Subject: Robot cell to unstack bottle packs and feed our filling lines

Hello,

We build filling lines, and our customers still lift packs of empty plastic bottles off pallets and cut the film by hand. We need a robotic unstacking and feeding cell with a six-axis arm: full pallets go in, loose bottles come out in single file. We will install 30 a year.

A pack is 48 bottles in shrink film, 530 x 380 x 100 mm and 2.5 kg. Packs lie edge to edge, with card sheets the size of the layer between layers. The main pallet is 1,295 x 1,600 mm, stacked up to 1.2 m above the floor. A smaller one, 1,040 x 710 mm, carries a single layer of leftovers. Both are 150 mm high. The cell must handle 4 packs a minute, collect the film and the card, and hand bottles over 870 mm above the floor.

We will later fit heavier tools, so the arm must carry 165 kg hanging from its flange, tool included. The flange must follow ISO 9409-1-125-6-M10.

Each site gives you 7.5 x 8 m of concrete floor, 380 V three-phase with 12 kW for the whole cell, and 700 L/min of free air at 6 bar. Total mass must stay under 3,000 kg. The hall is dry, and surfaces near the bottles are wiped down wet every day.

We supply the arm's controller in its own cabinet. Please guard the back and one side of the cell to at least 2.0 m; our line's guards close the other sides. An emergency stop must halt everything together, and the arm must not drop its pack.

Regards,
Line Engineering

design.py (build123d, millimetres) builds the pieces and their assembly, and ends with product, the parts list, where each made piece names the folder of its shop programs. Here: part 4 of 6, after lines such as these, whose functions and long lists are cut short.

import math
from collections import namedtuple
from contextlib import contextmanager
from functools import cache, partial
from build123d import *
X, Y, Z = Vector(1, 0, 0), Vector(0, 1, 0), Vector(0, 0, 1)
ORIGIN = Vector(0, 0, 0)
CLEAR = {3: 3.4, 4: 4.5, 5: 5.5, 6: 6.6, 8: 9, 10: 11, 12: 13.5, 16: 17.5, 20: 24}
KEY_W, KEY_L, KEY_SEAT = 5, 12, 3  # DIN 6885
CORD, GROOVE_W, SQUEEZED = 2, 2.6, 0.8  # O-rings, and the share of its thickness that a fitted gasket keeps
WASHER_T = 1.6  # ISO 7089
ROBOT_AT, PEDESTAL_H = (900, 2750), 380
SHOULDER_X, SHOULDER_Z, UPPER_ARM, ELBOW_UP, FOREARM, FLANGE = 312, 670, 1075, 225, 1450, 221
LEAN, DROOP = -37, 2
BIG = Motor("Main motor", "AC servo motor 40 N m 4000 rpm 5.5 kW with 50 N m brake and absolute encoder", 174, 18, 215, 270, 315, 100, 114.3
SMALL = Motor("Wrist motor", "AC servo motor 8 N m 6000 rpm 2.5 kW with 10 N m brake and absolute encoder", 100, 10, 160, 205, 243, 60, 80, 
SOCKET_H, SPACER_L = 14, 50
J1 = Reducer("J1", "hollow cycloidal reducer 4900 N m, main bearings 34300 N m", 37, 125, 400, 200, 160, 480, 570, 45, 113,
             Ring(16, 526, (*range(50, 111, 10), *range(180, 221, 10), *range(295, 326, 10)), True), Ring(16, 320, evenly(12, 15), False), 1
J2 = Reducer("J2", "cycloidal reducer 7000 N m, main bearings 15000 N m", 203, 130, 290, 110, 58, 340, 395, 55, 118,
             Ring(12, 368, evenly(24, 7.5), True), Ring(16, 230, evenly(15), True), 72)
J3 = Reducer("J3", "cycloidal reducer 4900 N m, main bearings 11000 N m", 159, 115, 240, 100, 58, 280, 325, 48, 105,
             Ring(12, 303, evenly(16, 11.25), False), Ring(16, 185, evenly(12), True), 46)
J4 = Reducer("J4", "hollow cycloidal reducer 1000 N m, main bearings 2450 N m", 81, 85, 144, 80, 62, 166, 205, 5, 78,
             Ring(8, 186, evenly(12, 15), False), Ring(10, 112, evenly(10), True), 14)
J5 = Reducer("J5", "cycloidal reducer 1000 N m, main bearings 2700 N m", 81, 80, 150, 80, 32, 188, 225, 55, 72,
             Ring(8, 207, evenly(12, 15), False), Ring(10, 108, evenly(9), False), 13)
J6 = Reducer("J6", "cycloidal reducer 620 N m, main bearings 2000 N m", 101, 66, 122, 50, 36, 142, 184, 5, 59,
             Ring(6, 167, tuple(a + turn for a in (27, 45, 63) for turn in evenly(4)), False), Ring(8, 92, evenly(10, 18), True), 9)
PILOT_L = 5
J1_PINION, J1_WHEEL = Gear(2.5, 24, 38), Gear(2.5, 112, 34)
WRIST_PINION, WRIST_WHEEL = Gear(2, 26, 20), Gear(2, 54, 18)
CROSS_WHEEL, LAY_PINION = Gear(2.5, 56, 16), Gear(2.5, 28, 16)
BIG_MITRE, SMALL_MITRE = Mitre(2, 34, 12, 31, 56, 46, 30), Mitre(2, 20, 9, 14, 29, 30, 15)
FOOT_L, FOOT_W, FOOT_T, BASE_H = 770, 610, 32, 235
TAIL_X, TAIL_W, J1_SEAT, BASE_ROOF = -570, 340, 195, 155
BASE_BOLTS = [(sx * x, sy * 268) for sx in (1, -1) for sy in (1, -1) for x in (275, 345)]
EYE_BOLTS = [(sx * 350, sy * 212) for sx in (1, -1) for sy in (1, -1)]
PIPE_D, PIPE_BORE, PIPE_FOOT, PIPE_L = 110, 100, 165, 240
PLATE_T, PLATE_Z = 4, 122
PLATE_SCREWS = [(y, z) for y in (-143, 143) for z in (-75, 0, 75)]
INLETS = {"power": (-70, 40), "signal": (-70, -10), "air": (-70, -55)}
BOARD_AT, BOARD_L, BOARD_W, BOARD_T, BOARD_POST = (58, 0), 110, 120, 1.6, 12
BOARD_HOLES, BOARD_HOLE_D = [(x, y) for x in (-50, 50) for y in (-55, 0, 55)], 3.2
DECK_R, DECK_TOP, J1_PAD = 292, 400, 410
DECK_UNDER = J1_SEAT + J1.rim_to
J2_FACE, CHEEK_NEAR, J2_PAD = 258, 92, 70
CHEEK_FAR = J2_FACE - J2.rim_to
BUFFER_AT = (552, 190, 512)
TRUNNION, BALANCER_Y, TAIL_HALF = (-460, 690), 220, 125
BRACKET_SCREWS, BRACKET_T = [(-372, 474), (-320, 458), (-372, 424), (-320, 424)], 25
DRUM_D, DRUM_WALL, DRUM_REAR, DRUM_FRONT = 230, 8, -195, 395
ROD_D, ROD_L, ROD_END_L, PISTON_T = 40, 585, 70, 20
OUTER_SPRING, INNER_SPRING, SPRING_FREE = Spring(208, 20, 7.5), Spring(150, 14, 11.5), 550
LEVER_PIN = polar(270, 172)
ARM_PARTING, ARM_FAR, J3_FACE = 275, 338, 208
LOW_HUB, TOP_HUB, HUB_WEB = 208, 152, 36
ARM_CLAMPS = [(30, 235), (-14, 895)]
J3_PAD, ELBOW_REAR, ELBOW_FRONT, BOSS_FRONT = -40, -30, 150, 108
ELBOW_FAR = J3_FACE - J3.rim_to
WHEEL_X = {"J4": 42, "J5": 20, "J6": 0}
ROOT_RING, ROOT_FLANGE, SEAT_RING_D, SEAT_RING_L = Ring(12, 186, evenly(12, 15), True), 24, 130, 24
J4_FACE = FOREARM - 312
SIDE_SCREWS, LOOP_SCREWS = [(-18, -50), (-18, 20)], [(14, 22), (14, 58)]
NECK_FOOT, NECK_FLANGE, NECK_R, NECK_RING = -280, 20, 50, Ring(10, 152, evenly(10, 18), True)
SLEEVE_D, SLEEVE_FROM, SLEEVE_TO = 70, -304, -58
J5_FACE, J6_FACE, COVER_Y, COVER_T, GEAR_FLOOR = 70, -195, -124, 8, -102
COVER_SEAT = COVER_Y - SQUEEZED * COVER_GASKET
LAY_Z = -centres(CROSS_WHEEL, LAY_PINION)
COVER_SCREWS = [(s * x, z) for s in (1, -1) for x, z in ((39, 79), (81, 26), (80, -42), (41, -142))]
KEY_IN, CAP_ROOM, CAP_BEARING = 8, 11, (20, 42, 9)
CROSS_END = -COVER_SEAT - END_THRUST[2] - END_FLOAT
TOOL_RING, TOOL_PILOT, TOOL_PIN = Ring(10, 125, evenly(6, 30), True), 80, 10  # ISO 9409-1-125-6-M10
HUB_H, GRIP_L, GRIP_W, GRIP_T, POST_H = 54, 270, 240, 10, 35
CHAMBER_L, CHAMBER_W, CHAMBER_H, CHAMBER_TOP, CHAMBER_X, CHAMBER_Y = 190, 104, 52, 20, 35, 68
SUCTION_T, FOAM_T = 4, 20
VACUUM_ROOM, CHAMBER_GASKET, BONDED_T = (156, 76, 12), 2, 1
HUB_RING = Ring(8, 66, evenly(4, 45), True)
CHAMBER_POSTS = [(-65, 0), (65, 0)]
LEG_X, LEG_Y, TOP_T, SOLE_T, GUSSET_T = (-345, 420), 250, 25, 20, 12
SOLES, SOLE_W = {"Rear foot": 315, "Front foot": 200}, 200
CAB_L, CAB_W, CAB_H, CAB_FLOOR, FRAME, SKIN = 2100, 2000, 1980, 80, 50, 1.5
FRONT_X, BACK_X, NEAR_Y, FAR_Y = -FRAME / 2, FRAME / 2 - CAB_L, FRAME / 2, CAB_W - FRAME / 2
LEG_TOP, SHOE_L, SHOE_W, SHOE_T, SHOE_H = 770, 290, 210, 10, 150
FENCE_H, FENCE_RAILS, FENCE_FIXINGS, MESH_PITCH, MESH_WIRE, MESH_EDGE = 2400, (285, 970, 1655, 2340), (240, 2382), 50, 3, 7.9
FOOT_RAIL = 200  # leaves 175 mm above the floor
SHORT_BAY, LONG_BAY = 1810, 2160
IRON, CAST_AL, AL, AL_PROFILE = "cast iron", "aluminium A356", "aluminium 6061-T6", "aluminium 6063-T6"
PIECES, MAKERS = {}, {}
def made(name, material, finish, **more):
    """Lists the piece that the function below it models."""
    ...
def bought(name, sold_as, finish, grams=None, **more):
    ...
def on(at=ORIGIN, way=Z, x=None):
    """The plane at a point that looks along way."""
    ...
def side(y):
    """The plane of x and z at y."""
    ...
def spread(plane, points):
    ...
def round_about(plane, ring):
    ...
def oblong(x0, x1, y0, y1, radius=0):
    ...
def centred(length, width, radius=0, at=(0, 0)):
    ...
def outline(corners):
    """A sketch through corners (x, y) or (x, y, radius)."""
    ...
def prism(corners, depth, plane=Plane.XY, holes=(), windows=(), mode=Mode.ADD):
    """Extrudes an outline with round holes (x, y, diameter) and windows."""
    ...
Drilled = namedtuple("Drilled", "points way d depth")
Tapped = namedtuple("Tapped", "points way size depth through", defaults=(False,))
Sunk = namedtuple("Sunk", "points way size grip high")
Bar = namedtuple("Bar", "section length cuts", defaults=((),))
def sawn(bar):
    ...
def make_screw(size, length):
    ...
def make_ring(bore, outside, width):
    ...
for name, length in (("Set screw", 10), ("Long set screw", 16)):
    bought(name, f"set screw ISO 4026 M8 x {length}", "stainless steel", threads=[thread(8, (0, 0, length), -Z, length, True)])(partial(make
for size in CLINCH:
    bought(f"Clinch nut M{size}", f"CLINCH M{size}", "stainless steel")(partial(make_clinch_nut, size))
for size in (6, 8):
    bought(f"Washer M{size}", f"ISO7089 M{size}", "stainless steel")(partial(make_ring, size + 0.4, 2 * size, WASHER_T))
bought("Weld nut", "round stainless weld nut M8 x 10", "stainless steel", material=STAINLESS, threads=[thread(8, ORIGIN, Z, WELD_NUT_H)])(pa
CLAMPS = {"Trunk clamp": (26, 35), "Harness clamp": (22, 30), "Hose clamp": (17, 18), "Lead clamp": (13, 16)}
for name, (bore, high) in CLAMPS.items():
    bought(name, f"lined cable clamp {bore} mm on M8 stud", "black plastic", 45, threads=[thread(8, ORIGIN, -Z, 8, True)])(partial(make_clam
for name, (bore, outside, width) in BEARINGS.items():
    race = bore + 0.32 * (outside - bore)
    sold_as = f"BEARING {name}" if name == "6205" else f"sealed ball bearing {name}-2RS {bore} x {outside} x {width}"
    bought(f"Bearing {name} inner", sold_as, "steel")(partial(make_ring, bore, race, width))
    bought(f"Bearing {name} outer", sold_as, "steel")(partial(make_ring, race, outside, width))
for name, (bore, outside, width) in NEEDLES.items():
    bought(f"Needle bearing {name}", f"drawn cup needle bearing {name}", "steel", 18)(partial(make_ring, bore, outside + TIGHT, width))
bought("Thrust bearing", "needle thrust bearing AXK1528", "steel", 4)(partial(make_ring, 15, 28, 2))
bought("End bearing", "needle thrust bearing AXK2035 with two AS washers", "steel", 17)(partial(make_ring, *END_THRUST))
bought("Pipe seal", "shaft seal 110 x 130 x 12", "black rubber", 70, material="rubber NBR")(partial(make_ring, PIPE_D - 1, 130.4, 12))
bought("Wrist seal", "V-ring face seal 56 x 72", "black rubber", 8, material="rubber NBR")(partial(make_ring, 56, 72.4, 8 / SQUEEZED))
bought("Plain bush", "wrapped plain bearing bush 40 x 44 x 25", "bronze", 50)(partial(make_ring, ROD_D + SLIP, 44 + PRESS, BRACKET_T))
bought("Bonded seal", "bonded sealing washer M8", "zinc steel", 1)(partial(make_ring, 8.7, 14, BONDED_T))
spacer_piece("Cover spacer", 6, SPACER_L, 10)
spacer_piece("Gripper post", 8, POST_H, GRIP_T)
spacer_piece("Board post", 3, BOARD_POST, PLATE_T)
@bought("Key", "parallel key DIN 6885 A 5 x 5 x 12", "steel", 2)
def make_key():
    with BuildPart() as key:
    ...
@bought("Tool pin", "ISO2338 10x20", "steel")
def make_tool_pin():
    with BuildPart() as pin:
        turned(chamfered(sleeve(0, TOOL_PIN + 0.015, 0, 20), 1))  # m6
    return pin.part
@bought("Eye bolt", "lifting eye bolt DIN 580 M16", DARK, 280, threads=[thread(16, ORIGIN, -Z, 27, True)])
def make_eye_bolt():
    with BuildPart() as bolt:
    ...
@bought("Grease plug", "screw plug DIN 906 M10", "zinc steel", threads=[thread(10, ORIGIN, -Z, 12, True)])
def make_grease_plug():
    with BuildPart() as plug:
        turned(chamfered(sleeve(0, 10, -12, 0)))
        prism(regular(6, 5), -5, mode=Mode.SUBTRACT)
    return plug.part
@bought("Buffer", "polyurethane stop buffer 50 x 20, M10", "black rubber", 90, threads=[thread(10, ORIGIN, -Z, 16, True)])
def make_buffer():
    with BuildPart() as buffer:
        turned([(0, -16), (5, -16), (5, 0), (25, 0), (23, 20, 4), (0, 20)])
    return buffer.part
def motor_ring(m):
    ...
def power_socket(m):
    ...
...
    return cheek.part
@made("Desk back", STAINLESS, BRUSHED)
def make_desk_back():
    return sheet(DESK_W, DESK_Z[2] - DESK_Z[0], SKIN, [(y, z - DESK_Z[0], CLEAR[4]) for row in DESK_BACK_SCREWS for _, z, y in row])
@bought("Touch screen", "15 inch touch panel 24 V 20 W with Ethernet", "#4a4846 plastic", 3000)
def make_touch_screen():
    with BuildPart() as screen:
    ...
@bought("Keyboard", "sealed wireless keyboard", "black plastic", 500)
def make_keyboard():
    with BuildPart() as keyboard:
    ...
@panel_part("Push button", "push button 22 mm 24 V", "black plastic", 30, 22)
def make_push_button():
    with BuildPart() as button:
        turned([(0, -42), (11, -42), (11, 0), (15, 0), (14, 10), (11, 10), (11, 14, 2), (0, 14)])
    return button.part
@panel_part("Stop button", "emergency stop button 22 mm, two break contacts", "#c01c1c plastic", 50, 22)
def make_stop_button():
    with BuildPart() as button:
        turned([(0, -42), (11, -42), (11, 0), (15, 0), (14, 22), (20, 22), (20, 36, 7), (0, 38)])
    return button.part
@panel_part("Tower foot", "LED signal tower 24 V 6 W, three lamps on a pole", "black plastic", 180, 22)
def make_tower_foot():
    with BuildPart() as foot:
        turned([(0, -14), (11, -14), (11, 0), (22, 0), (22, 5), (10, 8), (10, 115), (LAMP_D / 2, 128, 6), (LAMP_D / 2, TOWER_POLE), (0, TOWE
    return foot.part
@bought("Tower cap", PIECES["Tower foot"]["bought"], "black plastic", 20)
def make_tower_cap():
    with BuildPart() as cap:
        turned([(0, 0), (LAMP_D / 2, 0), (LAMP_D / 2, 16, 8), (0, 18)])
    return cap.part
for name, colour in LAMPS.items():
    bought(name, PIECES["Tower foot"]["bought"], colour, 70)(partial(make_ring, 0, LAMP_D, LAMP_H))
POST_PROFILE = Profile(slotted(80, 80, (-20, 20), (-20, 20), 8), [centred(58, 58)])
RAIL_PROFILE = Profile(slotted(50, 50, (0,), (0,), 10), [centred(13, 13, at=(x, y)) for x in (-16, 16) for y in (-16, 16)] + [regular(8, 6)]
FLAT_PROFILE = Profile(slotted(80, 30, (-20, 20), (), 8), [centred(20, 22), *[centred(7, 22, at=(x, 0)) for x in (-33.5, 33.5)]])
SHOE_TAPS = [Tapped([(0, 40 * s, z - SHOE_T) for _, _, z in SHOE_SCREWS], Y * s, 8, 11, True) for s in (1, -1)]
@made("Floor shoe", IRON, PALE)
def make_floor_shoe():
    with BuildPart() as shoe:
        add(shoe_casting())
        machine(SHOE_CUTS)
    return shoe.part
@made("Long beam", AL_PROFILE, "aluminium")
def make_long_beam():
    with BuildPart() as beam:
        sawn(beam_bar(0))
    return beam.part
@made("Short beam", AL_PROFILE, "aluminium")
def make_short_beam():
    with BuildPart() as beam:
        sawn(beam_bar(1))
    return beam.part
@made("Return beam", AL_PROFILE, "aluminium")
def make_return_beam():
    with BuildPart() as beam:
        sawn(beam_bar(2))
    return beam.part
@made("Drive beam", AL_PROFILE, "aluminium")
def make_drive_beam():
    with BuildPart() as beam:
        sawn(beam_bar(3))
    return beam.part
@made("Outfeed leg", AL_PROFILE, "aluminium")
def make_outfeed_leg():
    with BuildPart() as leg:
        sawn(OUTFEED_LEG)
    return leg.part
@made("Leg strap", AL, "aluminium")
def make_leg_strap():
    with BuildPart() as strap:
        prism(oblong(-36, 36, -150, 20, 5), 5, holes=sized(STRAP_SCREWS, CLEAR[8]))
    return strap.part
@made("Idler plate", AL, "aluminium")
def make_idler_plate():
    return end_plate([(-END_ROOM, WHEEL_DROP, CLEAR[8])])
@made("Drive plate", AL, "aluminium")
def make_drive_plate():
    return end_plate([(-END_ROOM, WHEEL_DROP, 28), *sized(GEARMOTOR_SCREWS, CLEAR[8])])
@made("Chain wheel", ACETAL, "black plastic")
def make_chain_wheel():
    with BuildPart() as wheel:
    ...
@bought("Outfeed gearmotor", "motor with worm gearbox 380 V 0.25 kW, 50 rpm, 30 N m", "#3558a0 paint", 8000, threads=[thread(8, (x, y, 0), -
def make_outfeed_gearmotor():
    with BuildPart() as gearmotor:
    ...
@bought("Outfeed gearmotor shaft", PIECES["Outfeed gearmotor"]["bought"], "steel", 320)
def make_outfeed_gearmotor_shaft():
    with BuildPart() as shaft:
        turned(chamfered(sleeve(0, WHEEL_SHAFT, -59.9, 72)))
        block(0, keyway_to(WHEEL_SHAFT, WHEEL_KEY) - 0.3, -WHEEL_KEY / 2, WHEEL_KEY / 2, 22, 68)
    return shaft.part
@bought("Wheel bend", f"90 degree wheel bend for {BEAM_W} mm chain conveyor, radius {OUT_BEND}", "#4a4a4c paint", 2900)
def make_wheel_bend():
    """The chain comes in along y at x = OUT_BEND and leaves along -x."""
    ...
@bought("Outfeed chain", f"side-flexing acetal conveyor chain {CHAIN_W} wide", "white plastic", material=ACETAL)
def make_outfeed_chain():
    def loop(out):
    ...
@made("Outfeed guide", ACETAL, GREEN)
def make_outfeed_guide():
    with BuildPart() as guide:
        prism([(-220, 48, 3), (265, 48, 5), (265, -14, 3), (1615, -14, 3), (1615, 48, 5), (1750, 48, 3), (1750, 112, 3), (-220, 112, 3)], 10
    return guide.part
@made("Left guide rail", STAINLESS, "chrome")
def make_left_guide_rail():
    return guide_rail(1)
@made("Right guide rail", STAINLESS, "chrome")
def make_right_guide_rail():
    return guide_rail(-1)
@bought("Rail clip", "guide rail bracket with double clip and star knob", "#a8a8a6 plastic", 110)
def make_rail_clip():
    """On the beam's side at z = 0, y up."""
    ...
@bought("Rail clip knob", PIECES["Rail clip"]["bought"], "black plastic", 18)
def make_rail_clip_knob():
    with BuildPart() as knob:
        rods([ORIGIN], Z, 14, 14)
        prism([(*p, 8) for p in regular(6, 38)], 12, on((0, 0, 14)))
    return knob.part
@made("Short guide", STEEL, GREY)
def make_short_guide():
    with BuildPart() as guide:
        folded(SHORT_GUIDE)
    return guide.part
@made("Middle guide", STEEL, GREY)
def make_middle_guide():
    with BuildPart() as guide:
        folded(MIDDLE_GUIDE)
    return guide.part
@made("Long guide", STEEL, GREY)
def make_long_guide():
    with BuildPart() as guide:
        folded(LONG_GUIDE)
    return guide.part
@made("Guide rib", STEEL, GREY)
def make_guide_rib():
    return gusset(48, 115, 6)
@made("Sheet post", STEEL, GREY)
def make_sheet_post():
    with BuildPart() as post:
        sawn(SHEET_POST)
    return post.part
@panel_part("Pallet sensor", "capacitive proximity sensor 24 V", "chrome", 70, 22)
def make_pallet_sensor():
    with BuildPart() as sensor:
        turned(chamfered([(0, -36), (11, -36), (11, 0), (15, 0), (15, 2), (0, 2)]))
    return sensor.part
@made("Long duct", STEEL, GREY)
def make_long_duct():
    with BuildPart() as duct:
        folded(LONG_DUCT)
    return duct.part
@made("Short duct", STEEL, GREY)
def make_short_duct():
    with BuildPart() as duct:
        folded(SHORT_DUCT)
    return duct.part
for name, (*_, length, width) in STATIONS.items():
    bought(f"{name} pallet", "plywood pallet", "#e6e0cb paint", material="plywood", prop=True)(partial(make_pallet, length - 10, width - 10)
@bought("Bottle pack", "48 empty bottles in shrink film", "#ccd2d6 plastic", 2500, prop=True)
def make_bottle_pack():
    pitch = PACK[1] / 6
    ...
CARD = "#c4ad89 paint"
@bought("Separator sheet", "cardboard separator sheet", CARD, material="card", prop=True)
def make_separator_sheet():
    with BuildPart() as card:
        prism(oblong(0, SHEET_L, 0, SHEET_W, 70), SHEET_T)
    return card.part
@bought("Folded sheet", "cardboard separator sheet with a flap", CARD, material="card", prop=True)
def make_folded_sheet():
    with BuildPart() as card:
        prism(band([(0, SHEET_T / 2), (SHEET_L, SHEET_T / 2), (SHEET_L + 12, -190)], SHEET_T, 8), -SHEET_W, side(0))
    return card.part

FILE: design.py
@bought("Sheet stack", "used cardboard sheets", CARD, 24000, prop=True)
def make_sheet_stack():
    with BuildPart() as cards:
        prism(oblong(0, 1100, 0, 1100, 70), 150)
    return cards.part


# ================================================================ fence
STILE_FOOT = FOOT_RAIL - 25
FENCE_POST = Bar(POST_PROFILE, FENCE_H - SHOE_T, [*SHOE_TAPS, *[Tapped([way * 40 + Z * (z - SHOE_T) for z in FENCE_FIXINGS], way, 8, 11, True) for way in (X, -X, -Y)]])
END_STILE = Bar(RAIL_PROFILE, FENCE_H - STILE_FOOT,
                [Sunk([(-12, 0, z - STILE_FOOT) for z in (FOOT_RAIL, *FENCE_RAILS)], -X, 8, 37, 14), Sunk([(12, 0, z - STILE_FOOT) for z in FENCE_FIXINGS], X, 8, 37, 14)])
MID_STILE = Bar(FLAT_PROFILE, FENCE_RAILS[-1] + 25 - STILE_FOOT, [Drilled([(0, -15, z - STILE_FOOT) for z in FENCE_RAILS[::3]], -Y, CLEAR[6], 30)])


def fence_rail(bay):
    length = bay - 180
    return Bar(RAIL_PROFILE, length, [Tapped([ORIGIN], -Z, 8, 20), Tapped([(0, 0, length)], Z, 8, 20), Tapped([(-15, 0, length / 2)], -X, 6, 14, True)])


@made("Fence post", AL_PROFILE, "aluminium")
def make_fence_post():
    with BuildPart() as post:
        sawn(FENCE_POST)
    return post.part


@made("End stile", AL_PROFILE, "aluminium")
def make_end_stile():
    with BuildPart() as stile:
        sawn(END_STILE)
    return stile.part


@made("Mid stile", AL_PROFILE, "aluminium")
def make_mid_stile():
    with BuildPart() as stile:
        sawn(MID_STILE)
    return stile.part


@made("Short fence rail", AL_PROFILE, "aluminium")
def make_short_fence_rail():
    with BuildPart() as rail:
        sawn(fence_rail(SHORT_BAY))
    return rail.part


@made("Long fence rail", AL_PROFILE, "aluminium")
def make_long_fence_rail():
    with BuildPart() as rail:
        sawn(fence_rail(LONG_BAY))
    return rail.part


def make_mesh(bay):
    """Its edges stand in the slots of rails and stiles."""
    width, height, gap = bay - 180 + 19.6, FENCE_RAILS[1] - FENCE_RAILS[0] - 30.4, MESH_PITCH - MESH_WIRE
    meshes = [outline(centred(gap, gap, at=tuple(p.position)[:2])).outer_wire() for p in GridLocations(MESH_PITCH, MESH_PITCH, round(width / MESH_PITCH), 13).locations]
    with BuildPart() as mesh:
        extrude(Face(outline(centred(width, height)).outer_wire(), meshes), MESH_WIRE / 2, both=True)
        prism(centred(width, height), MESH_EDGE, on((0, 0, -MESH_EDGE / 2)), windows=[centred(width - 18, height - 18)])
    return mesh.part


for name, bay in (("Short", SHORT_BAY), ("Long", LONG_BAY)):
    bought(f"{name} mesh", f"welded wire mesh panel with edge strips, {MESH_PITCH} mm pitch", "#a9876c paint", 1.5 * bay)(partial(make_mesh, bay))


# ================================================================ assembly
PLACES, BODIES, JOINS, ORDER = {}, {"frame": []}, [], [[]]
JOINTS, COUPLES, DRIVES, STOPS, MOUNTED, HARNESSES = [], [], [], [], [], []


def at(point=ORIGIN, way=Z, x=None):
    return on(point, way, x).location


def point(frame, *p):
    return (frame * Pos(*p)).position


def heading(frame, way=Z):
    return point(frame, way) - frame.position


def put_together(parts, way, travel):
    """One step of the order: (piece, body, place) for each copy. Gives the copies' names."""
    names = []
    for piece, body, place in parts:
        PLACES.setdefault(piece, []).append(place)
        names.append(f"{piece}-{len(PLACES[piece])}")
        BODIES.setdefault(body, []).append(names[-1])
    ORDER[-1].append({"put": names, "from": way, "travel": travel} if ORDER[-1] else {"put": names})
    return names


def put(piece, body, places, way=None, travel=150, **joins):
    """Puts copies of one piece, from their own z unless a way is given, and joins them: weld=copy or copies."""
    many = isinstance(places, list)
    places = places if many else [places]
    names = put_together([(piece, body, p) for p in places], heading(places[0]) if way is None else way, travel)
    for how, others in joins.items():
        JOINS.extend([name, other, how] for name in names for other in (others if isinstance(others, list) else [others]))
    return names if many else names[0]


def then(*aside):
    """The last step's piece comes in from the side before its last move."""
    step = ORDER[-1][-1]
    step["path"] = [step.pop("from") * step.pop("travel"), *aside]


# Lengths of each size that are stainless, because they are used where the cell is wiped wet
WIPED = {4: (6, 8, 12), 5: (12,), 6: (12, 14, 20, 35), 8: (14, 16, 20, 60, 65), 10: (30,)}


def screws(size, length, body, frame, points, way=Z):
    # Every screw goes in with medium-strength thread lock, which no join names
    name = f"Screw M{size}x{length}"
    if name not in PIECES:
        bought(name, f"ISO4762 M{size}x{length}", "stainless steel" if length in WIPED.get(size, ()) else "blackened steel")(partial(make_screw, size, length))
    return put(name, body, [frame * at(p, way) for p in points], travel=length + 20)


def screws_on_washers(size, length, body, frame, points):
    put(f"Washer M{size}", body, [frame * Pos(p) for p in points], travel=20)
    screws(size, length, body, frame * Pos(0, 0, WASHER_T), points)


def clinch(size, host, body, frame, points, way):
    """Presses nuts into the face of a sheet that looks along way."""
    put(f"Clinch nut M{size}", body, [frame * at(p, way) for p in points], travel=12, press=host)


def screw_ring(ring, length, body, frame, z, way=Z):
    return screws(ring.size, length, body, frame, round_about(on((0, 0, z)), ring), way)


def screw_flange(ring, length, body, frame, z):
    """A ring of screws that are each brought in from outside, behind a wider part."""
    for p in round_about(on((0, 0, z)), ring):
        screws(ring.size, length, body, frame, [p])
        ORDER[-1][-1]["travel"] = length + 2
        then(heading(frame, Vector(p.X, p.Y, 0)))


def put_in_panel(piece, body, place, thick):
    name = put(piece, body, place, travel=80)
    put(f"Panel nut M{PIECES[piece]['threads'][0]['d']}", body, place * at((0, 0, -thick), -Z), travel=60)
    return name


@contextmanager
def group(name, way, travel):
    """What is put inside this is built aside, and then comes in as one."""
    ORDER.append([])
    yield
    steps = ORDER.pop()
    ORDER[-1] += [{"group": name, "steps": steps}, {"put": [f"@{name}"], "from": way, "travel": travel}]


def hinge(name, parent, child, frame, **more):
    JOINTS.append({"name": name, "type": "hinge", "on": parent, "moves": child, "at": frame.position, "axis": heading(frame), **more})


def slide(name, parent, frame, travel, **more):
    JOINTS.append({"name": name, "type": "slide", "on": parent, "moves": name, "at": frame.position, "axis": heading(frame), "range": travel, **more})


def couple(follows, drive, between, **more):
    COUPLES.append({"follows": follows, "drive": drive, "between": between, **more})


def copies(piece):
    return [place * MAKERS[piece]() for place in PLACES[piece]]


# ---------------------------------------------------------------- the arm's links in the pose
BASE = Pos(*ROBOT_AT, PEDESTAL_H)
ARM = BASE * Pos(SHOULDER) * Rot(0, LEAN, 0)
FORE = ARM * Pos(ELBOW) * Rot(0, DROOP - LEAN, 0)
WRIST = FORE * Pos(FOREARM, 0, ELBOW_UP)
HAND = WRIST * Rot(0, -DROOP, 0)
TOOL = HAND * at((0, 0, -FLANGE), -Z)
AHEAD = heading(FORE, X)
ROD_EYE = point(ARM, LEVER_PIN[0], BALANCER_Y, LEVER_PIN[1])
PIVOT = point(BASE, TRUNNION[0], BALANCER_Y, TRUNNION[1])
DRUM = at(PIVOT, (ROD_EYE - PIVOT).normalized(), Y) * Rot(0, 0, 90)
ROD_FOOT = (ROD_EYE - PIVOT).length - ROD_END_L - ROD_L

hinge("J1", "frame", "turret", BASE * Pos(0, 0, J1_SEAT + J1.thick / 2), range=[-185, 185])
hinge("J2", "turret", "upper arm", ARM * at((0, CHEEK_FAR, 0), Y), range=[-60 - LEAN, 76 - LEAN])
hinge("J3", "upper arm", "forearm", FORE * at((0, ELBOW_FAR, 0), -Y), range=[-70 + DROOP - LEAN, 180 + DROOP - LEAN])
hinge("J4", "forearm", "wrist", FORE * along_forearm(J4_FACE).location, range=[-360, 360])
hinge("J5", "wrist", "hand", WRIST * at(ORIGIN, -Y), range=[-125 + 90 - DROOP, 125 + 90 - DROOP])
hinge("J6", "hand", "tool", TOOL, range=[-360, 360])


def meshed(place, teeth, mate, mate_teeth, contact):
    """A gear's place, turned until its gap takes the mate's tooth, and its turns for one of the mate's."""
    def seen(frame, count):
        p = point(frame.inverse(), contact)
        return math.atan2(p.Y, p.X) * count / math.tau, heading(frame).cross(contact - frame.position)
    (own, own_way), (other, other_way) = seen(place, teeth), seen(mate, mate_teeth)
    sense = math.copysign(1, own_way.dot(other_way))
    return place * Rot(0, 0, (own - 0.5 - sense * other) % 1 * 360 / teeth), sense * mate_teeth / teeth


def spur_mesh(place, gear, mate, mate_gear):
    return meshed(place, gear.teeth, mate, mate_gear.teeth, (place.position + mate.position) / 2)


def mitre_mesh(place, mate, gear):
    return meshed(place, gear.teeth, mate, gear.teeth, place.position + heading(place) + heading(mate))


def put_reducer(r, place, case, carrier, spinner, way, travel=200, gear_place=None, more=()):
    seal, front, _, rear, _ = stack(r)
    put_together([(f"{r.name} reducer case", case, place), (f"{r.name} reducer carrier", carrier, place), (f"{r.name} cycloid discs", carrier, place),
                  (f"{r.name} input gear", spinner, gear_place or place), (f"{r.name} lip seal", case, place * Pos(0, 0, seal)),
                  *[(f"{r.name} main bearing", case, place * Pos(0, 0, z)) for z in (front, rear)],
                  *[(f"{r.name} O-ring", case, place * Pos(0, 0, z)) for z in spigot_seals(r)], *more], way, travel)


def put_motor(m, axis, body, place, rotor_place=None):
    parts = put_together([(f"{m.name} stator", body, place), (f"{m.name} rotor", f"{axis} rotor", rotor_place or place), (f"{m.name} brake", body, place), (f"{m.name} encoder", body, place),
                          (f"{m.name} O-ring", body, place * Pos(0, 0, PILOT_L / 2))], -heading(place), 150)
    hinge(f"{axis} rotor", body, f"{axis} rotor", place)
    MOTORS[axis] = (m, place, parts)
    return parts[1]


def screw_motor(axis, body):
    m, place, _ = MOTORS[axis]
    screw_ring(motor_ring(m), 40 if m is BIG else 20, body, place, -m.flange, -Z)


def put_bearing(kind, place, shaft, shaft_body, housing, housing_body, way, travel=150):
    inner, outer = put_together([(f"Bearing {kind} inner", shaft_body, place), (f"Bearing {kind} outer", housing_body, place)], way, travel)
    # On the two drive tubes, which are ground to h6, the inner ring is a transition fit with retaining compound
    JOINS.extend([[inner, shaft, "press"], [outer, housing, "press"]])


def put_key(body, shaft, shaft_place, seat):
    put("Key", body, shaft_place * at(Vector(seat) - X * KEY_SEAT, X, Z), travel=6, press=shaft)


def put_plugs(cuts, body, frame):
    for ports in cuts:
        put("Grease plug", body, [frame * at(p, ports.way) for p in ports.points], travel=400)


MOTORS, HOLDS = {}, {}


def put_clamp(name, piece, body, place):
    HOLDS[name] = {"by": put(piece, body, place, travel=20), "at": point(place, 0, 0, CLAMPS[piece][1]), "along": heading(place, X)}


def anchor(piece, frame, points, held):
    MOUNTED.extend([held, *put(piece, "frame", [Pos(*tuple(point(frame, *p))[:2], 0) for p in points], travel=40)])


# ---------------------------------------------------------------- pedestal
FLOOR = Pos(*ROBOT_AT, 0)
legs = {}
for x, piece, way in ((LEG_X[0], "Rear foot", -X), (LEG_X[1], "Front foot", X)):
    for y in (-LEG_Y, LEG_Y):
        place = FLOOR * at((x, y, 0), Z, way)
        foot = put(piece, "frame", place)
        legs[x, y] = put("Pedestal leg", "frame", place * Pos(0, 0, SOLE_T), weld=foot)
        put("Foot gusset", "frame", place * at((HEAVY.size / 2, GUSSET_T / 2, SOLE_T), -Y), Z, 400, weld=[foot, legs[x, y]])
        anchor("Pedestal anchor", place, sole_holes(SOLES[piece]), foot)
beam_z = PEDESTAL_H - TOP_T - HEAVY.size / 2
for y in (-LEG_Y, LEG_Y):
    beam = put("Pedestal beam", "frame", FLOOR * at((LEG_X[0] + HEAVY.size / 2, y, beam_z), X), Z, weld=[legs[x, y] for x in LEG_X])
    put("Knee gusset", "frame", FLOOR * at((LEG_X[0] + HEAVY.size / 2, y - GUSSET_T / 2, beam_z - HEAVY.size / 2), Y), Y * math.copysign(1, y), weld=[beam, legs[LEG_X[0], y]])
for x in LEG_X:
    put("Pedestal tie", "frame", FLOOR * at((x, HEAVY.size / 2 - LEG_Y, beam_z), Y), Z, weld=[legs[x, y] for y in (-LEG_Y, LEG_Y)])
put("Pedestal top", "frame", BASE * Pos(0, 0, -TOP_T), weld=list(legs.values()))

# ---------------------------------------------------------------- J1
with group("base", Z, 300):
    put("Base", "frame", BASE)
    put_clamp("base", "Trunk clamp", "frame", BASE * at(BASE_CLAMP, -Z))
screws(20, 55, "frame", BASE, [(*p, FOOT_T - 2) for p in BASE_BOLTS])
put("Eye bolt", "frame", [BASE * Pos(*p, FOOT_T - 2) for p in EYE_BOLTS])
put("Cable pipe", "frame", BASE * Pos(0, 0, PIPE_FOOT), press="Base-1")
J1_AT = BASE * Pos(0, 0, J1_SEAT)
put_reducer(J1, J1_AT, "turret", "frame", "J1 centre gear", Z, 300)
screw_ring(J1.carrier, 130, "frame", J1_AT, carrier_grip(J1))
wheel_at = J1_AT * Pos(0, 0, WHEEL_SEAT - 4)
put("J1 wheel", "J1 centre gear", wheel_at)
screw_ring(WHEEL_RING, 35, "J1 centre gear", wheel_at, 24)
put("Turret", "turret", BASE, travel=300)
screw_ring(J1.case, 80, "turret", BASE, DECK_UNDER + DECK_GRIP)
put("Pipe seal", "turret", BASE * Pos(0, 0, DECK_TOP - 12), press="Turret-1")
put("Zero plate", "frame", BASE * ZERO_SEAT.location)
screws(6, 12, "frame", BASE * ZERO_SEAT.location, [(x, 0, PLATE_T) for x in (-15, 15)])
rotor_at, ratio = spur_mesh(BASE * J1_MOTOR.location, J1_PINION, wheel_at, J1_WHEEL)
with group("J1 motor", Z, 200):
    rotor = put_motor(BIG, "J1", "turret", BASE * J1_MOTOR.location, rotor_at)
    put("J1 pinion", "J1 rotor", rotor_at * Pos(0, 0, 45), press=rotor)
screw_motor("J1", "turret")
hinge("J1 centre gear", "turret", "J1 centre gear", J1_AT)
couple("J1 centre gear", "J1", ["J1 input gear-1", "J1 reducer carrier-1"], ratio=J1.ratio, unit=True)
couple("J1 rotor", "J1 centre gear", ["J1 pinion-1", "J1 wheel-1"], ratio=ratio)
put("Buffer", "turret", BASE * Pos(BUFFER_AT))
mast_at = BASE * at((0, MAST.wide / 2, DECK_TOP - 2), -Y)
put("Harness mast", "turret", mast_at, Z)
screws(8, 20, "turret", BASE * Pos(0, 0, MAST.thick), MAST_SCREWS)
put_clamp("mast", "Trunk clamp", "turret", mast_at * at(MAST_CUTS[0].points[0], X))
rail_at = BASE * Pos(0, 0, DECK_TOP - 2)
put("Harness rail", "turret", rail_at)
screws(8, 20, "turret", BASE * Pos(0, 0, 8), RAIL_SCREWS)
put_clamp("deck", "Harness clamp", "turret", rail_at * at(RAIL_CLAMPS[0], Z, Y))
put_clamp("shoulder", "Harness clamp", "turret", rail_at * at(RAIL_CLAMPS[1]))

# ---------------------------------------------------------------- J2 and the balancer
J2_AT = BASE * J2_SEAT.location
hub_at = ARM * side(J2_FACE).location
put_reducer(J2, J2_AT, "turret", "upper arm", "J2 rotor", Y, gear_place=J2_AT * Rot(0, 0, -90))
PLACES["J2 reducer carrier"] = [hub_at]
screw_ring(J2.case, 60, "turret", J2_AT, J2.rim_to + CHEEK_GRIP)
put_motor(BIG, "J2", "turret", BASE * J2_MOTOR.location)
screw_motor("J2", "turret")
couple("J2 rotor", "J2", ["J2 input gear-1", "J2 reducer carrier-1"], ratio=J2.ratio, unit=True)
put_plugs(TURRET_PORTS, "turret", BASE)
stud_at = ARM * at(LEVER_SEAT, -Y)
with group("upper arm", Y, 300):
    put("Upper arm", "upper arm", ARM)
    put("Core plug", "upper arm", [ARM * at(p, -Y) for p in PLUG_SEATS], press="Upper arm-1")
    for name, p in zip(("arm foot", "arm head"), spread(side(ARM_FAR), ARM_CLAMPS)):
        put_clamp(name, "Harness clamp", "upper arm", ARM * at(p, Y, Z))
    put("Lever stud", "upper arm", stud_at)
    with group("balancer", -Y, 300):
        drum = put("Balancer drum", "balancer", DRUM)
        put("Front lid", "balancer", DRUM * Pos(0, 0, DRUM_FRONT), weld=drum)
        for way in (Y, -Y):
            put("Trunnion", "balancer", at(PIVOT + way * (DRUM_D / 2), way), weld=drum)
        put("Plain bush", "balancer", DRUM * Pos(0, 0, DRUM_FRONT + 22 - BRACKET_T), press="Front lid-1")
        SPRINGS = [put(piece, "balancer rod", DRUM * Pos(0, 0, ROD_FOOT), -heading(DRUM), 650) for piece in ("Balancer spring", "Inner spring")]
        with group("piston", -heading(DRUM), 760):
            put("Balancer rod", "balancer rod", DRUM * Pos(0, 0, ROD_FOOT))
            put("Spring piston", "balancer rod", DRUM * at((0, 0, ROD_FOOT), -Z))
            screws(20, 50, "balancer rod", DRUM, [(0, 0, ROD_FOOT - PISTON_T)], -Z)
        put("Rod end", "balancer rod", DRUM * Pos(0, 0, ROD_FOOT + ROD_L + ROD_END_L))
        put("Rear lid", "balancer", DRUM * at((0, 0, DRUM_REAR), -Z))
        for way in LID_WAYS:
            screws(6, 20, "balancer", DRUM, [way * (DRUM_D / 2) + Z * (DRUM_REAR + 9)], way)
    put("Stud cap", "upper arm", stud_at * Pos(0, 0, 52.5))
    screws(16, 100, "upper arm", stud_at, [(0, 0, 60.5)])
screw_ring(J2.carrier, 60, "upper arm", hub_at, 3 - HUB_WEB, -Z)
for name, way in (("far", Y), ("near", -Y)):
    place = BASE * side(BALANCER_Y + way.Y * (TAIL_HALF + BRACKET_T / 2) + BRACKET_T / 2).location
    with group(f"{name} bracket", way, 100):
        put("Plain bush", "turret", place * Pos(*TRUNNION), press=put("Balancer bracket", "turret", place))
    screws(16, 50, "turret", BASE, spread(side(BALANCER_Y + way.Y * (TAIL_HALF + BRACKET_T)), BRACKET_SCREWS), way)
    place = at(PIVOT + way * (DRUM_D / 2 + STUB_L), way)
    put("Trunnion cap", "balancer", place)
    screws(10, 20, "balancer", place, [(0, 0, 5)])
SPRING_FITTED = round(DRUM_FRONT - LID_SPIGOT - ROD_FOOT, 2)


@made("Balancer spring", "spring steel", "blackened steel")
def make_balancer_spring():
    return make_ring(OUTER_SPRING.outer - 2 * OUTER_SPRING.wire, OUTER_SPRING.outer, SPRING_FITTED)


@made("Inner spring", "spring steel", "blackened steel")
def make_inner_spring():
    return make_ring(INNER_SPRING.outer - 2 * INNER_SPRING.wire, INNER_SPRING.outer, SPRING_FITTED)


hinge("balancer", "turret", "balancer", at(PIVOT, Y))
slide("balancer rod", "balancer", DRUM, [-56, 230])

# ---------------------------------------------------------------- J3
J3_AT, hub_at = FORE * J3_SEAT.location, ARM * Pos(ELBOW) * J3_SEAT.location
with group("elbow", -Y, 300):
    put("Elbow housing", "forearm", FORE)
    put_reducer(J3, J3_AT, "forearm", "upper arm", "J3 rotor", Y, 300, J3_AT * Rot(0, 0, -90))
    PLACES["J3 reducer carrier"] = [hub_at]
    screw_ring(J3.case, 80, "forearm", J3_AT, J3.rim_from, -Z)
    screws(10, 10, "forearm", FORE, GREASE_PLUGS, -Y)
    put_plugs(ELBOW_PORTS, "forearm", FORE)
screw_ring(J3.carrier, 60, "upper arm", hub_at, 3 - HUB_WEB, -Z)
put_motor(BIG, "J3", "forearm", FORE * J3_MOTOR.location)
screw_motor("J3", "forearm")
couple("J3 rotor", "J3", ["J3 input gear-1", "J3 reducer carrier-1"], ratio=J3.ratio, unit=True)

# ---------------------------------------------------------------- forearm, J4 and the three shafts
SHAFT_AT = {axis: FORE * along_forearm(x).location for axis, x in WHEEL_X.items()}
SHAFT_COPY = {"J4": "J4 drive tube-1", "J5": "J5 drive tube-1", "J6": "J6 drive shaft-1"}
J4_AT, AXIAL, APEX = FORE * J4_SEAT.location, WRIST * at(ORIGIN, X), WRIST * at(ORIGIN, -X, Y)


def key_shaft(axis, end):
    put_key(f"{axis} shaft", SHAFT_COPY[axis], SHAFT_AT[axis], shaft_keys(axis).points[end])


def put_wheel(axis):
    key_shaft(axis, 0)
    put(f"{axis} wheel", f"{axis} shaft", SHAFT_AT[axis], -AHEAD, press=SHAFT_COPY[axis])


with group("forearm", AHEAD, 300):
    put("Forearm", "forearm", FORE)
    put_reducer(J4, J4_AT, "forearm", "wrist", "J4 shaft", AHEAD, gear_place=J4_AT * Rot(0, 0, 180))
    screw_ring(J4.case, 80, "forearm", J4_AT, J4.rim_from + sunk_rim(J4), -Z)
    ring_at = FORE * along_forearm(ELBOW_FRONT + SEAT_RING_L / 2, -X).location
    put("Bearing ring", "forearm", ring_at)
    with group("J4 shaft", -AHEAD, 1100):
        put("J4 drive tube", "J4 shaft", SHAFT_AT["J4"])
        key_shaft("J4", 1)
        put("Needle bearing HK3012", "J4 shaft", SHAFT_AT["J4"], -AHEAD, press=SHAFT_COPY["J4"])
    put_bearing("6010", ring_at * Pos(0, 0, SEAT_RING_L - 16), SHAFT_COPY["J4"], "J4 shaft", "Bearing ring-1", "forearm", -AHEAD)
    put_wheel("J4")
    put("Wrist adapter", "wrist", AXIAL)
    screw_ring(J4.carrier, 35, "wrist", AXIAL, ADAPTER_FOOT + ADAPTER_GRIP)
    put("Bearing sleeve", "wrist", AXIAL, press="Wrist adapter-1")
    put_bearing("6006", AXIAL * Pos(0, 0, SLEEVE_TO - 13), SHAFT_COPY["J5"], "J5 shaft", "Bearing sleeve-1", "wrist", AHEAD)
    with group("J5 shaft", AHEAD, 1500):
        put("J5 drive tube", "J5 shaft", SHAFT_AT["J5"])
        for z, way in ((0, -AHEAD), (shaft_length("J5") - 12, AHEAD)):
            put("Needle bearing HK1512", "J5 shaft", SHAFT_AT["J5"] * Pos(0, 0, z), way, press=SHAFT_COPY["J5"])
    put("Gear shim", "J5 shaft", AXIAL * Pos(0, 0, SLEEVE_TO))
    for axis in ("J5", "J6"):
        if axis == "J6":
            put("J6 drive shaft", "J6 shaft", SHAFT_AT["J6"], travel=1500)
            for z, way in ((WRIST_WHEEL.width, -AHEAD), (FOREARM - BIG_MITRE.web, AHEAD)):
                put("Thrust bearing", "J6 shaft", SHAFT_AT["J6"] * Pos(0, 0, z), way)
        put_wheel(axis)
        key_shaft(axis, 1)
        put(f"{axis} bevel gear", f"{axis} shaft", APEX, AHEAD, press=SHAFT_COPY[axis])
screw_flange(ROOT_RING, 45, "forearm", FORE * along_forearm(ELBOW_FRONT).location, ROOT_FLANGE)
for axis, seat in WRIST_MOTOR.items():
    rotor_at, ratio = spur_mesh(FORE * seat.location, WRIST_PINION, SHAFT_AT[axis], WRIST_WHEEL)
    with group(f"{axis} motor", -AHEAD, 200):
        rotor = put_motor(SMALL, axis, "forearm", FORE * seat.location, rotor_at)
        put(f"{axis} pinion", f"{axis} rotor", rotor_at * Pos(0, 0, WHEEL_X[axis] - 1 - ELBOW_REAR), press=rotor)
    screw_motor(axis, "forearm")
    hinge(f"{axis} shaft", "forearm" if axis == "J4" else "wrist", f"{axis} shaft", SHAFT_AT[axis])
    couple(f"{axis} rotor", f"{axis} shaft", [f"{axis} pinion-1", f"{axis} wheel-1"], ratio=ratio)
couple("J4 shaft", "J4", ["J4 input gear-1", "J4 reducer carrier-1"], ratio=J4.ratio, unit=True)

# ---------------------------------------------------------------- J5 and J6
put("Wrist body", "wrist", WRIST, AHEAD, 350)
screw_flange(NECK_RING, 35, "wrist", AXIAL, NECK_FOOT + NECK_FLANGE)
put("Wrist seal", "wrist", WRIST * side(TONGUE_NEAR + 4).location, press="Wrist body-1")
with group("wrist housing", -Z, 300):
    put("Wrist housing", "hand", HAND)
    put_plugs(WRIST_HOUSING_PORTS, "hand", HAND * Pos(0, 0, -8))
J5_APEX, ratio = mitre_mesh(WRIST * at(ORIGIN, Y), APEX, BIG_MITRE)
J5_AT = HAND * J5_SEAT.location
with group("J5 reducer", Y, 200):
    put_reducer(J5, J5_AT, "hand", "wrist", "J5 input", Y, gear_place=J5_APEX * Pos(0, 0, J5_FACE), more=[("J5 input bearing", "hand", J5_AT * Pos(0, 0, J5.rim_to + CAP_ROOM))])
    PLACES["J5 reducer carrier"] = [WRIST * J5_SEAT.location]
    put_key("J5 input", "J5 input gear-1", J5_APEX, (BIG_MITRE.bore / 2, 0, BIG_MITRE.web + KEY_IN))
    put("J5 bevel gear", "J5 input", J5_APEX, -Y, press="J5 input gear-1")
screw_ring(J5.carrier, 80, "wrist", WRIST * J5_SEAT.location, carrier_grip(J5))
put("Reducer cap", "hand", J5_AT * Pos(0, 0, J5.rim_to))
screw_ring(J5.case, 45, "hand", J5_AT, J5.rim_to + CAP_GRIP)
hinge("J5 input", "wrist", "J5 input", J5_APEX)
couple("J5 input", "J5", ["J5 input gear-1", "J5 input bearing-1"], ratio=1 - J5.ratio, unit=True)
couple("J5 shaft", "J5 input", ["J5 bevel gear-1", "J5 bevel gear-2"], ratio=-ratio)

CROSS_AT, cross_ratio = mitre_mesh(HAND * at(ORIGIN, -Y), APEX, SMALL_MITRE)
LAY_AT, lay_ratio = spur_mesh(HAND * at((0, 0, LAY_Z), -Y), LAY_PINION, CROSS_AT, CROSS_WHEEL)
J6_APEX, ratio = mitre_mesh(HAND * at((0, 0, LAY_Z), -Z), LAY_AT, SMALL_MITRE)
for body, place, gear in (("J6 cross shaft", CROSS_AT, "Cross wheel"), ("J6 lay shaft", LAY_AT, "Lay pinion")):
    with group(body, -Y, 200):
        shaft = put("Cross shaft", body, place)
        put_key(body, shaft, place, CROSS_SHAFT_CUTS[0].points[0])
        put("J6 bevel gear", body, place, Y, press=shaft)
        for z in CROSS_BEARINGS:
            put_bearing("6205", place * Pos(0, 0, z), shaft, body, "Wrist housing-1", "hand", -Y)
        put_key(body, shaft, place, CROSS_SHAFT_CUTS[0].points[1])
        put(gear, body, place * Pos(0, 0, CROSS_END - CROSS_WHEEL.width), press=shaft)
        put("End bearing", body, place * Pos(0, 0, CROSS_END))
    hinge(body, "hand", body, place)
J6_AT = HAND * J6_SEAT.location
with group("J6 reducer", -Z, 200):
    put_reducer(J6, J6_AT, "hand", "tool", "J6 input", -Z, gear_place=J6_APEX * at((0, 0, LAY_Z - J6_FACE), -Z))
    put_key("J6 input", "J6 input gear-1", J6_APEX, (SMALL_MITRE.bore / 2, 0, SMALL_MITRE.web + KEY_IN))
    then(Z * 40)
    put("J6 bevel gear", "J6 input", J6_APEX, Z, press="J6 input gear-1")
screw_ring(J6.case, 55, "hand", J6_AT, J6.rim_from + sunk_rim(J6), -Z)
hinge("J6 input", "hand", "J6 input", J6_APEX)
couple("J6 input", "J6", ["J6 input gear-1", "J6 reducer carrier-1"], ratio=J6.ratio, unit=True)
couple("J6 lay shaft", "J6 input", ["J6 bevel gear-3", "J6 bevel gear-4"], ratio=ratio)
couple("J6 cross shaft", "J6 lay shaft", ["Cross wheel-1", "Lay pinion-1"], ratio=1 / lay_ratio)
couple("J6 shaft", "J6 cross shaft", ["J6 bevel gear-1", "J6 bevel gear-2"], ratio=-cross_ratio)
put("Cover gasket", "hand", HAND * side(COVER_Y).location)
put("Gear cover", "hand", HAND * side(COVER_SEAT).location)
screws(6, 20, "hand", HAND, spread(side(COVER_SEAT - COVER_T), COVER_SCREWS), -Y)
put("Tool flange", "tool", TOOL * Pos(0, 0, -FLANGE_T))
screw_ring(J6.carrier, 25, "tool", TOOL, 10 - FLANGE_T)
put("Tool pin", "tool", TOOL * Pos(TOOL_RING.pcd / 2, 0, -12), press="Tool flange-1")

# Rated: motor torque x ratio x 0.8, or the reducer's rating where that is less. At full reach and payload J2 bears 8,900 N m, of which the balancer takes 3,500.
# The speeds of J5 and J6 keep their long shafts at 80 % of the speed at which they whirl.
for axis, rated, peak, speed, more in (("J1", 4900, 12000, 130, {}), ("J2", 6500, 16000, 115, {}), ("J3", 4900, 12000, 125, {}),
                                       ("J4", 1000, 2400, 180, {}), ("J5", 1000, 2400, 145, {"with": "J4"}), ("J6", 620, 1500, 90, {"with": "J5"})):
    DRIVES.append({"joint": axis, "by": MOTORS[axis][2][:2], "rated": rated, "peak": peak, "speed": speed, "brake": True, **more})

# ---------------------------------------------------------------- gripper
put("Gripper hub", "tool", TOOL)
screw_ring(TOOL_RING, 30, "tool", TOOL, 12)
CHAMBERS = [TOOL * Pos(CHAMBER_X, s * CHAMBER_Y, HUB_H + GRIP_T + POST_H) for s in (1, -1)]
EJECTORS = [place * at((-CHAMBER_L / 2, 0, 32), -X, -Z) for place in CHAMBERS]
pad_at = TOOL * Pos(0, 0, HUB_H + GRIP_T + POST_H + CHAMBER_H)
with group("gripper plate", -Z, 150):
    put("Gripper plate", "tool", TOOL * Pos(0, 0, HUB_H))
    put_clamp("gripper", "Hose clamp", "tool", TOOL * at((*GRIPPER_CLAMP, HUB_H), -Z, X - Y))
screw_ring(HUB_RING, 20, "tool", TOOL, HUB_H + GRIP_T)
put("Gripper post", "tool", [TOOL * Pos(*p, HUB_H + GRIP_T) for p in PLATE_POSTS])
for name, place, ejector_at in zip(("near", "far"), CHAMBERS, EJECTORS):
    with group(f"{name} chamber", -Z, 150):
        put("Vacuum chamber", "tool", place)
        put("Port plug", "tool", [place * at(p, Y) for p in CHAMBER_PORTS[:3]])
        put("Port plug", "tool", [place * at(p, -Y) for p in CHAMBER_PORTS[3:]])
        put("Ejector", "tool", ejector_at)
    put("Bonded seal", "tool", [place * Pos(*p, CHAMBER_TOP) for p in CHAMBER_POSTS], travel=50)
    screws(8, 35, "tool", place, [(*p, CHAMBER_TOP + BONDED_T) for p in CHAMBER_POSTS])
    put("Chamber gasket", "tool", place * Pos(0, 0, CHAMBER_H - SQUEEZED * CHAMBER_GASKET))
put("Suction plate", "tool", pad_at)
screws(5, 12, "tool", pad_at, [(*p, SUCTION_T) for p in PAD_SCREWS])
put("Suction foam", "tool", pad_at * Pos(0, 0, SUCTION_T), glue="Suction plate-1")

# ---------------------------------------------------------------- sockets at the elbow and the base
loop_at = FORE * Pos(0, 0, LOOP_FOOT)
put("Loop bracket", "forearm", loop_at, AHEAD)
screws(8, 20, "forearm", FORE, [(BOSS_FRONT + LOOP_BRACKET.thick, y, z) for y, z in LOOP_SCREWS], X)
then(AHEAD * 300 - Y * 300)
put_clamp("elbow", "Harness clamp", "forearm", loop_at * at(LOOP_CLAMP, X))
MANIFOLD = loop_at * at((Vector(MANIFOLD_SCREWS[0]) + MANIFOLD_SCREWS[1]) / 2, -Y, Z)
put("Air manifold", "forearm", MANIFOLD, travel=450)
screws(5, 25, "forearm", MANIFOLD, [(x, 0, 20) for x in (-20, 20)])
then(-Y * 450)
put("User bracket", "forearm", FORE * Pos(0, 0, USER_FOOT), AHEAD)
screws(8, 16, "forearm", FORE, [(BOSS_FRONT + USER_BRACKET.thick, y, z) for y, z in SIDE_SCREWS], X)
then(AHEAD * 300 - Y * 300)
USER_AT = [FORE * at((x, USER_Y - USER_BRACKET.thick / 2, z), -Y) for x, z in USER_SOCKETS]
for place in USER_AT:
    put_in_panel("User socket", "forearm", place, USER_BRACKET.thick)
    then(AHEAD * 100)
put_clamp("root", "Hose clamp", "forearm", FORE * at(ROOT_CLAMP, -Y, Z))
put_clamp("forearm", "Hose clamp", "forearm", FORE * Pos(HOSE_SEATS[-1]))

INSIDE = BASE * PLATE_PLANE.location
BOARD = INSIDE * Pos(*BOARD_AT, BOARD_POST)

with group("connector plate", -X, 150):
    put("Connector plate", "frame", INSIDE * Pos(0, 0, -PLATE_T))
    for kind in ("power", "signal"):
        place = INSIDE * at((*INLETS[kind], -PLATE_T), -Z)
        put("Controller socket", "frame", place)
        screws(4, 10, "frame", place, [(*p, 5) for p in INLET_SCREWS])
    put_in_panel("Air bulkhead", "frame", INSIDE * at((*INLETS["air"], -PLATE_T), -Z), PLATE_T)
    put("Board post", "frame", [BOARD * Pos(*p, -BOARD_POST) for p in BOARD_HOLES])
    put("Encoder board", "frame", BOARD)
    screws(3, 6, "frame", BOARD, [(*p, BOARD_T) for p in BOARD_HOLES])
screws(6, 12, "frame", INSIDE, [(*p, -PLATE_T) for p in PLATE_SCREWS], -Z)


# ---------------------------------------------------------------- motor covers
def put_cover(piece, hood, body, crown, way=1):
    """crown: the frame of the cover's inner face, on which the spacers end."""
    put("Cover spacer", body, [crown * at((*p, -way * SPACER_L), Z * way) for p in hood.screws], travel=60)
    put(piece, body, crown * Pos(0, 0, way * (HOOD_WALL - hood.high)), heading(crown) * way, 350)
    screws(6, 16, body, crown, [(*p, way * HOOD_WALL) for p in hood.screws], Z * way)


CROWN = BIG.brake + SPACER_L
put_cover("J1 motor cover", J1_HOOD, "turret", BASE * Pos(J1_MOTOR.origin + Z * CROWN))
put_cover("J2 motor cover", J2_HOOD, "turret", BASE * at(J2_MOTOR.origin - Y * CROWN, -Y))
put_cover("J3 motor cover", J3_HOOD, "forearm", FORE * at(J3_MOTOR.origin - Y * CROWN, -Y))
put_cover("Wrist motor cover", WRIST_HOOD, "forearm", FORE * along_forearm(ELBOW_REAR - SMALL.brake - SPACER_L).location, -1)


# ================================================================ wiring of the arm
def end(copy, by, frame, spot, out, leaves=None, row=None, **more):
    ways = {word: heading(frame, way) for word, way in (("out", out), ("exit", leaves), ("row", row)) if way}
    return {"on": copy, "by": by, "at": point(frame, spot), **ways, **more}


def led(frame, *spots):
    return [point(frame, spot) for spot in spots]


def breakout(frame, spot, along):
    return {"at": point(frame, spot), "along": heading(frame, along)}


def sleeved(*via):
    return {"via": list(via), "cover": "braid"}


def cable(kind, d, start, finish, nets, amps, first=1, last=1):
    colours = ("brown", "blue", "white", "black", "grey", "pink", "red", "violet")
    return {"kind": kind, "d": d, "from": start, "to": finish,
            "cores": [[net, str(first + k), str(last + k), "green-yellow" if net == "PE" else colours[k], amps * (net != "PE")] for k, net in enumerate(nets)]}


def hose(start, finish, d=8):
    return {"kind": f"blue PU hose {d}x{d - 2}", "d": d, "from": start, "to": finish, "colour": "blue"}


def harness(name, ends, runs, wires=(), cables=(), holds=None, **more):
    HARNESSES.append({"name": name, "ends": ends, "holds": holds or {}, "runs": runs, "wires": list(wires), "cables": list(cables), **more})


def encoder_pins(axis):
    return ["+5V", "GND", f"{axis}_SD", f"{axis}_SDN", "VBAT", "GND"]


def motor_wires(axis):
    size, amps = ("2.5", 11) if MOTORS[axis][0] is BIG else ("1", 4.5)
    cores = [*[(f"{axis}_{phase}", size, colour, amps) for phase, colour in zip("UVW", ("brown", "black", "grey"))], ("PE", size, "green-yellow", 0),
             (f"{axis}_BRAKE", "0.5", "red", 1), (f"{axis}_BRAKE_0V", "0.5", "blue", 1)]
    return [[net, f"{axis} supply.{pin}", f"{axis} power.{pin}", f"{mm2} mm2 PTFE 600 V {colour}", load] for pin, (net, mm2, colour, load) in enumerate(cores, 1)]


CONTROLLER_PINS = ["+5V_IN", "+5V_IN", "GND", "GND", *[net for axis in MOTORS for net in encoder_pins(axis)[2:4]]]

# The arm's controller stands in a cabinet of its own, and feeds these rails through the two sockets in the base:
#   400 V servo outputs: J1 to J3 11 A (25 A peak) on 2.5 mm2, J4 to J6 4.5 A (11 A peak) on 1 mm2, each with its earth, to the motor's M17 socket
#   24 V brake outputs: 1 A for each brake, in the motor's plug
#   5 V 0.6 A and six serial links: through the encoder board, one screened cable to each encoder; the board's cell keeps the turn counters
#   24 V 0.5 A and two inputs to each user socket; two outputs to the manifold's valves, which shut off the ejectors' air to let the pack go
SOCKET_IN = 14 - PLATE_T
arm_ends = {"air in": end("Air bulkhead-1", "fitting", INSIDE, (*INLETS["air"], 18 - PLATE_T), Z), "air out": end("Air manifold-1", "fitting", MANIFOLD, (-40, 0, 10), -X),
            "valves": end("Air manifold-1", "M8 3", MANIFOLD, (-30, -14, 10), -X),
            "user in": end("Controller socket-2", "ferrule", INSIDE, (INLETS["signal"][0], INLETS["signal"][1] - 7, SOCKET_IN), Z, row=X, pitch=4),
            **{f"user {n}": end(f"User socket-{n}", "solder", place, (0, 0, -14), -Z, row=X, pitch=3) for n, place in enumerate(USER_AT, 1)}}
for k, (axis, (m, place, parts)) in enumerate(MOTORS.items()):
    leaves = {"J4": None, "J5": -Y, "J6": Y}.get(axis, Z)
    arm_ends |= {f"{axis} supply": end("Controller socket-1", "ferrule", INSIDE, (INLETS["power"][0] - 15 + 30 * (k % 2), INLETS["power"][1] - 8 + 8 * (k // 2), SOCKET_IN), Z, row=X, pitch=4.5),
                 f"{axis} port": {"board": "Encoder board-1", "ref": f"J{k + 2}", "keyed": "numbered sleeves"},
                 f"{axis} power": end(parts[0], "M17 6", place, power_socket(m), X, leaves, keyed="lead length"),
                 f"{axis} encoder": end(parts[3], "M12 8", place, encoder_socket(m), X, None if m is BIG else leaves, keyed="lead length")}
harness("Arm", arm_ends, after="Screw M6x12-8",
        holds={**{name: hold for name, hold in HOLDS.items() if not hold["by"].startswith("Hose")},
               "supplies": breakout(INSIDE, (*INLETS["power"], 90), Z), "ports": breakout(BOARD, (0, 20, 110), Z), "tail": breakout(BASE, (-270, 0, 102), X),
               "J1": breakout(BASE, (-205, -105, 428), -Y), "J2": breakout(BASE, (300, -30, 515), X - Y), "front": breakout(FORE, (205, 10, -70), -Z),
               "J3": breakout(FORE, (70, 5, -140), -X), "rear": breakout(FORE, (-200, 45, 20), Z)},
        runs=[*[[f"{axis} supply", 78, "supplies"] for axis in MOTORS], *[[f"{axis} port", 108, "ports"] for axis in MOTORS],
              sleeved("supplies", 245, "tail"), sleeved("ports", 205, "tail"), ["air in", 310, "tail"], ["user in", 305, "tail"], sleeved("tail", 145, "base"),
              ["base", 675, *led(BASE, (-30, 0, 125), (0, 0, 220), (0, 0, 400)), "mast"],
              sleeved("mast", 430, *led(BASE, (-20, 0, 590), (-100, -5, 590), (-170, -10, 490), (-200, -45, 430)), "J1"),
              ["J1", 195, *led(BASE, (-200, -155, 480)), "J1 power"], ["J1", 350, *led(BASE, (-225, -150, 480), (-228, -160, 650)), "J1 encoder"],
              sleeved("mast", 395, *led(BASE, (20, 0, 590), (100, -5, 590), (200, 0, 520)), "J2"),
              ["J2", 90, "J2 power"], ["J2", 265, *led(BASE, (340, -100, 505), (320, -200, 505)), "J2 encoder"],
              sleeved("mast", 465, *led(BASE, (0, 25, 605), (0, 105, 590), (5, 135, 500), (10, 200, 440)), "deck"),
              sleeved("deck", 195, *led(BASE, (40, 370, 436)), "shoulder"),
              sleeved("shoulder", 580, *led(BASE, (260, 410, 500), (330, 410, 620), (280, 390, 760)), "arm foot"),
              sleeved("arm foot", 740, *led(ARM, (38, 335, 330), (35, 280, 410), (10, 270, 570), (-12, 272, 720), (-14, 325, 800)), "arm head"),
              sleeved("arm head", 680, *led(ARM, (0, 410, UPPER_ARM - 20)), *led(FORE, (110, 420, 90), (225, 290, 65)), "elbow"),
              sleeved("elbow", 200, *led(FORE, (226, 40, 35)), "front"), ["front", 210, *led(FORE, (180, 35, -120), (153, 44, -70)), "air out"],
              ["front", 185, *led(FORE, (190, 35, -120), (167, 44, -75)), "valves"],
              ["front", 355, *led(FORE, (195, -40, -120), (170, -150, 0)), "user 1"], ["front", 340, *led(FORE, (190, -45, -130), (170, -160, -40)), "user 2"],
              sleeved("front", 185, *led(FORE, (165, 0, -135)), "J3"),
              sleeved("J3", 270, *led(FORE, (5, -50, -140)), "J3 power"), ["J3", 415, *led(FORE, (25, -60, -150), (28, -240, -160), (5, -315, -155)), "J3 encoder"],
              sleeved("J3", 390, *led(FORE, (-80, 10, -140), (-180, 35, -80)), "rear"),
              ["rear", 165, "J4 power"], ["rear", 200, "J4 encoder"], ["rear", 115, "J6 power"], ["rear", 140, "J6 encoder"],
              sleeved("rear", 410, *led(FORE, (-205, -20, 85), (-200, -110, 125), (-170, -145, 190)), "J5 power"),
              ["rear", 500, *led(FORE, (-220, -20, 95), (-235, -110, 135), (-250, -125, 200)), "J5 encoder"]],
        wires=[wire for axis in MOTORS for wire in motor_wires(axis)],
        cables=[*[cable("5x0.14 screened robot cable", 4.7, f"{axis} port", f"{axis} encoder", encoder_pins(axis)[:5], 0.1) for axis in MOTORS], hose("air in", "air out"),
                *[cable("4x0.14 robot cable", 3.7, "user in", f"user {n}", ["+24V", "0V", f"RI{n}A", f"RI{n}B"], 0.5, 4 * n - 3) for n in (1, 2)],
                cable("3x0.14 robot cable", 3.4, "user in", "valves", ["RELEASE1", "RELEASE2", "0V"], 0.1, 9)])
harness("Encoder link", {"socket": end("Controller socket-2", "ferrule", INSIDE, (INLETS["signal"][0], INLETS["signal"][1] + 7, SOCKET_IN), Z, row=X, pitch=3.5), "board": {"board": "Encoder board-1", "ref": "J1"}},
        [{"via": ["socket", 220, *led(INSIDE, (-45, -10, 70), (30, -38, 75)), "board"], "cover": "twisted"}],
        [[net, f"socket.{pin}", f"board.{pin}", f"AWG24 {'red' if pin < 3 else 'black' if pin < 5 else ('white', 'yellow')[pin % 2]}", 0.3 if pin < 5 else 0.02] for pin, net in enumerate(CONTROLLER_PINS, 1)],
        after="Screw M3x6-6")
# The loop behind the wrist is longer than the cell's work needs: it reaches over the whole range of J4, J5 and J6, but bends too tightly toward their ends
harness("Gripper hoses", {**{f"outlet {n}": end("Air manifold-1", "fitting", MANIFOLD, (y, 0, 30), Z) for n, y in ((1, -8), (2, 8))},
                          **{f"ejector {n}": end(f"Ejector-{n}", "fitting", place, (27, 0, 32), X) for n, place in enumerate(EJECTORS, 1)}},
        holds={name: hold for name, hold in HOLDS.items() if hold["by"].startswith("Hose")},
        runs=[["outlet 1", 325, *led(FORE, (150, -70, 80), (95, -128, 180)), "root"], ["outlet 2", 315, *led(FORE, (145, -62, 90), (90, -128, 180)), "root"],
              ["root", 1020, *led(FORE, (120, -130, 315), (200, -115, 285), (290, -98, 222), (400, -90, 200), (560, -88, 235), (714, -70, 290), (880, -15, 332)), "forearm"],
              ["forearm", 1560, *led(WRIST, (-380, 30, 160), (-320, 150, 350), (-130, 220, 420), (90, 200, 300), (190, 140, 50), (180, 70, -210)), "gripper"],
              ["gripper", 290, *led(TOOL, (60, 60, 34), (-20, 95, 24)), "ejector 1"], ["gripper", 375, *led(TOOL, (60, 55, 39), (-20, 70, 43), (-80, 10, 25)), "ejector 2"]],
        cables=[hose(f"outlet {n}", f"ejector {n}") for n in (1, 2)])

# ---------------------------------------------------------------- cabinet frame (TIG welds)
MEMBERS = {}


def member(piece, bar, start, way, comes=Z, across=None):
    """Puts a tube, and welds it to each that it meets. Its cross holes stand upright unless across is given."""
    place = at(start, way, across or (X if way.Z else Z.cross(way)))
    box = list(zip(*[point(place, s * FRAME / 2, s * FRAME / 2, z) for s, z in ((-1, 0), (1, bar.length))]))

    def meets(other):
        shared = sorted(min(max(a), max(b)) - max(min(a), min(b)) for a, b in zip(box, other))
        return shared[0] > -0.01 and shared[1] > 20
    name = put(piece, "frame", place, comes, 100, weld=[other for other in MEMBERS if meets(MEMBERS[other])])
    MEMBERS[name] = box
    for holes in bar.cuts:
        put("Crush sleeve", "frame", [place * at(p, -holes.way) for p in holes.points], travel=60, weld=name)
    return name


def along_x(piece, bar, y, z, x=BACK_X, comes=Z):
    return member(piece, bar, (x + FRAME / 2, y, z), X, comes)
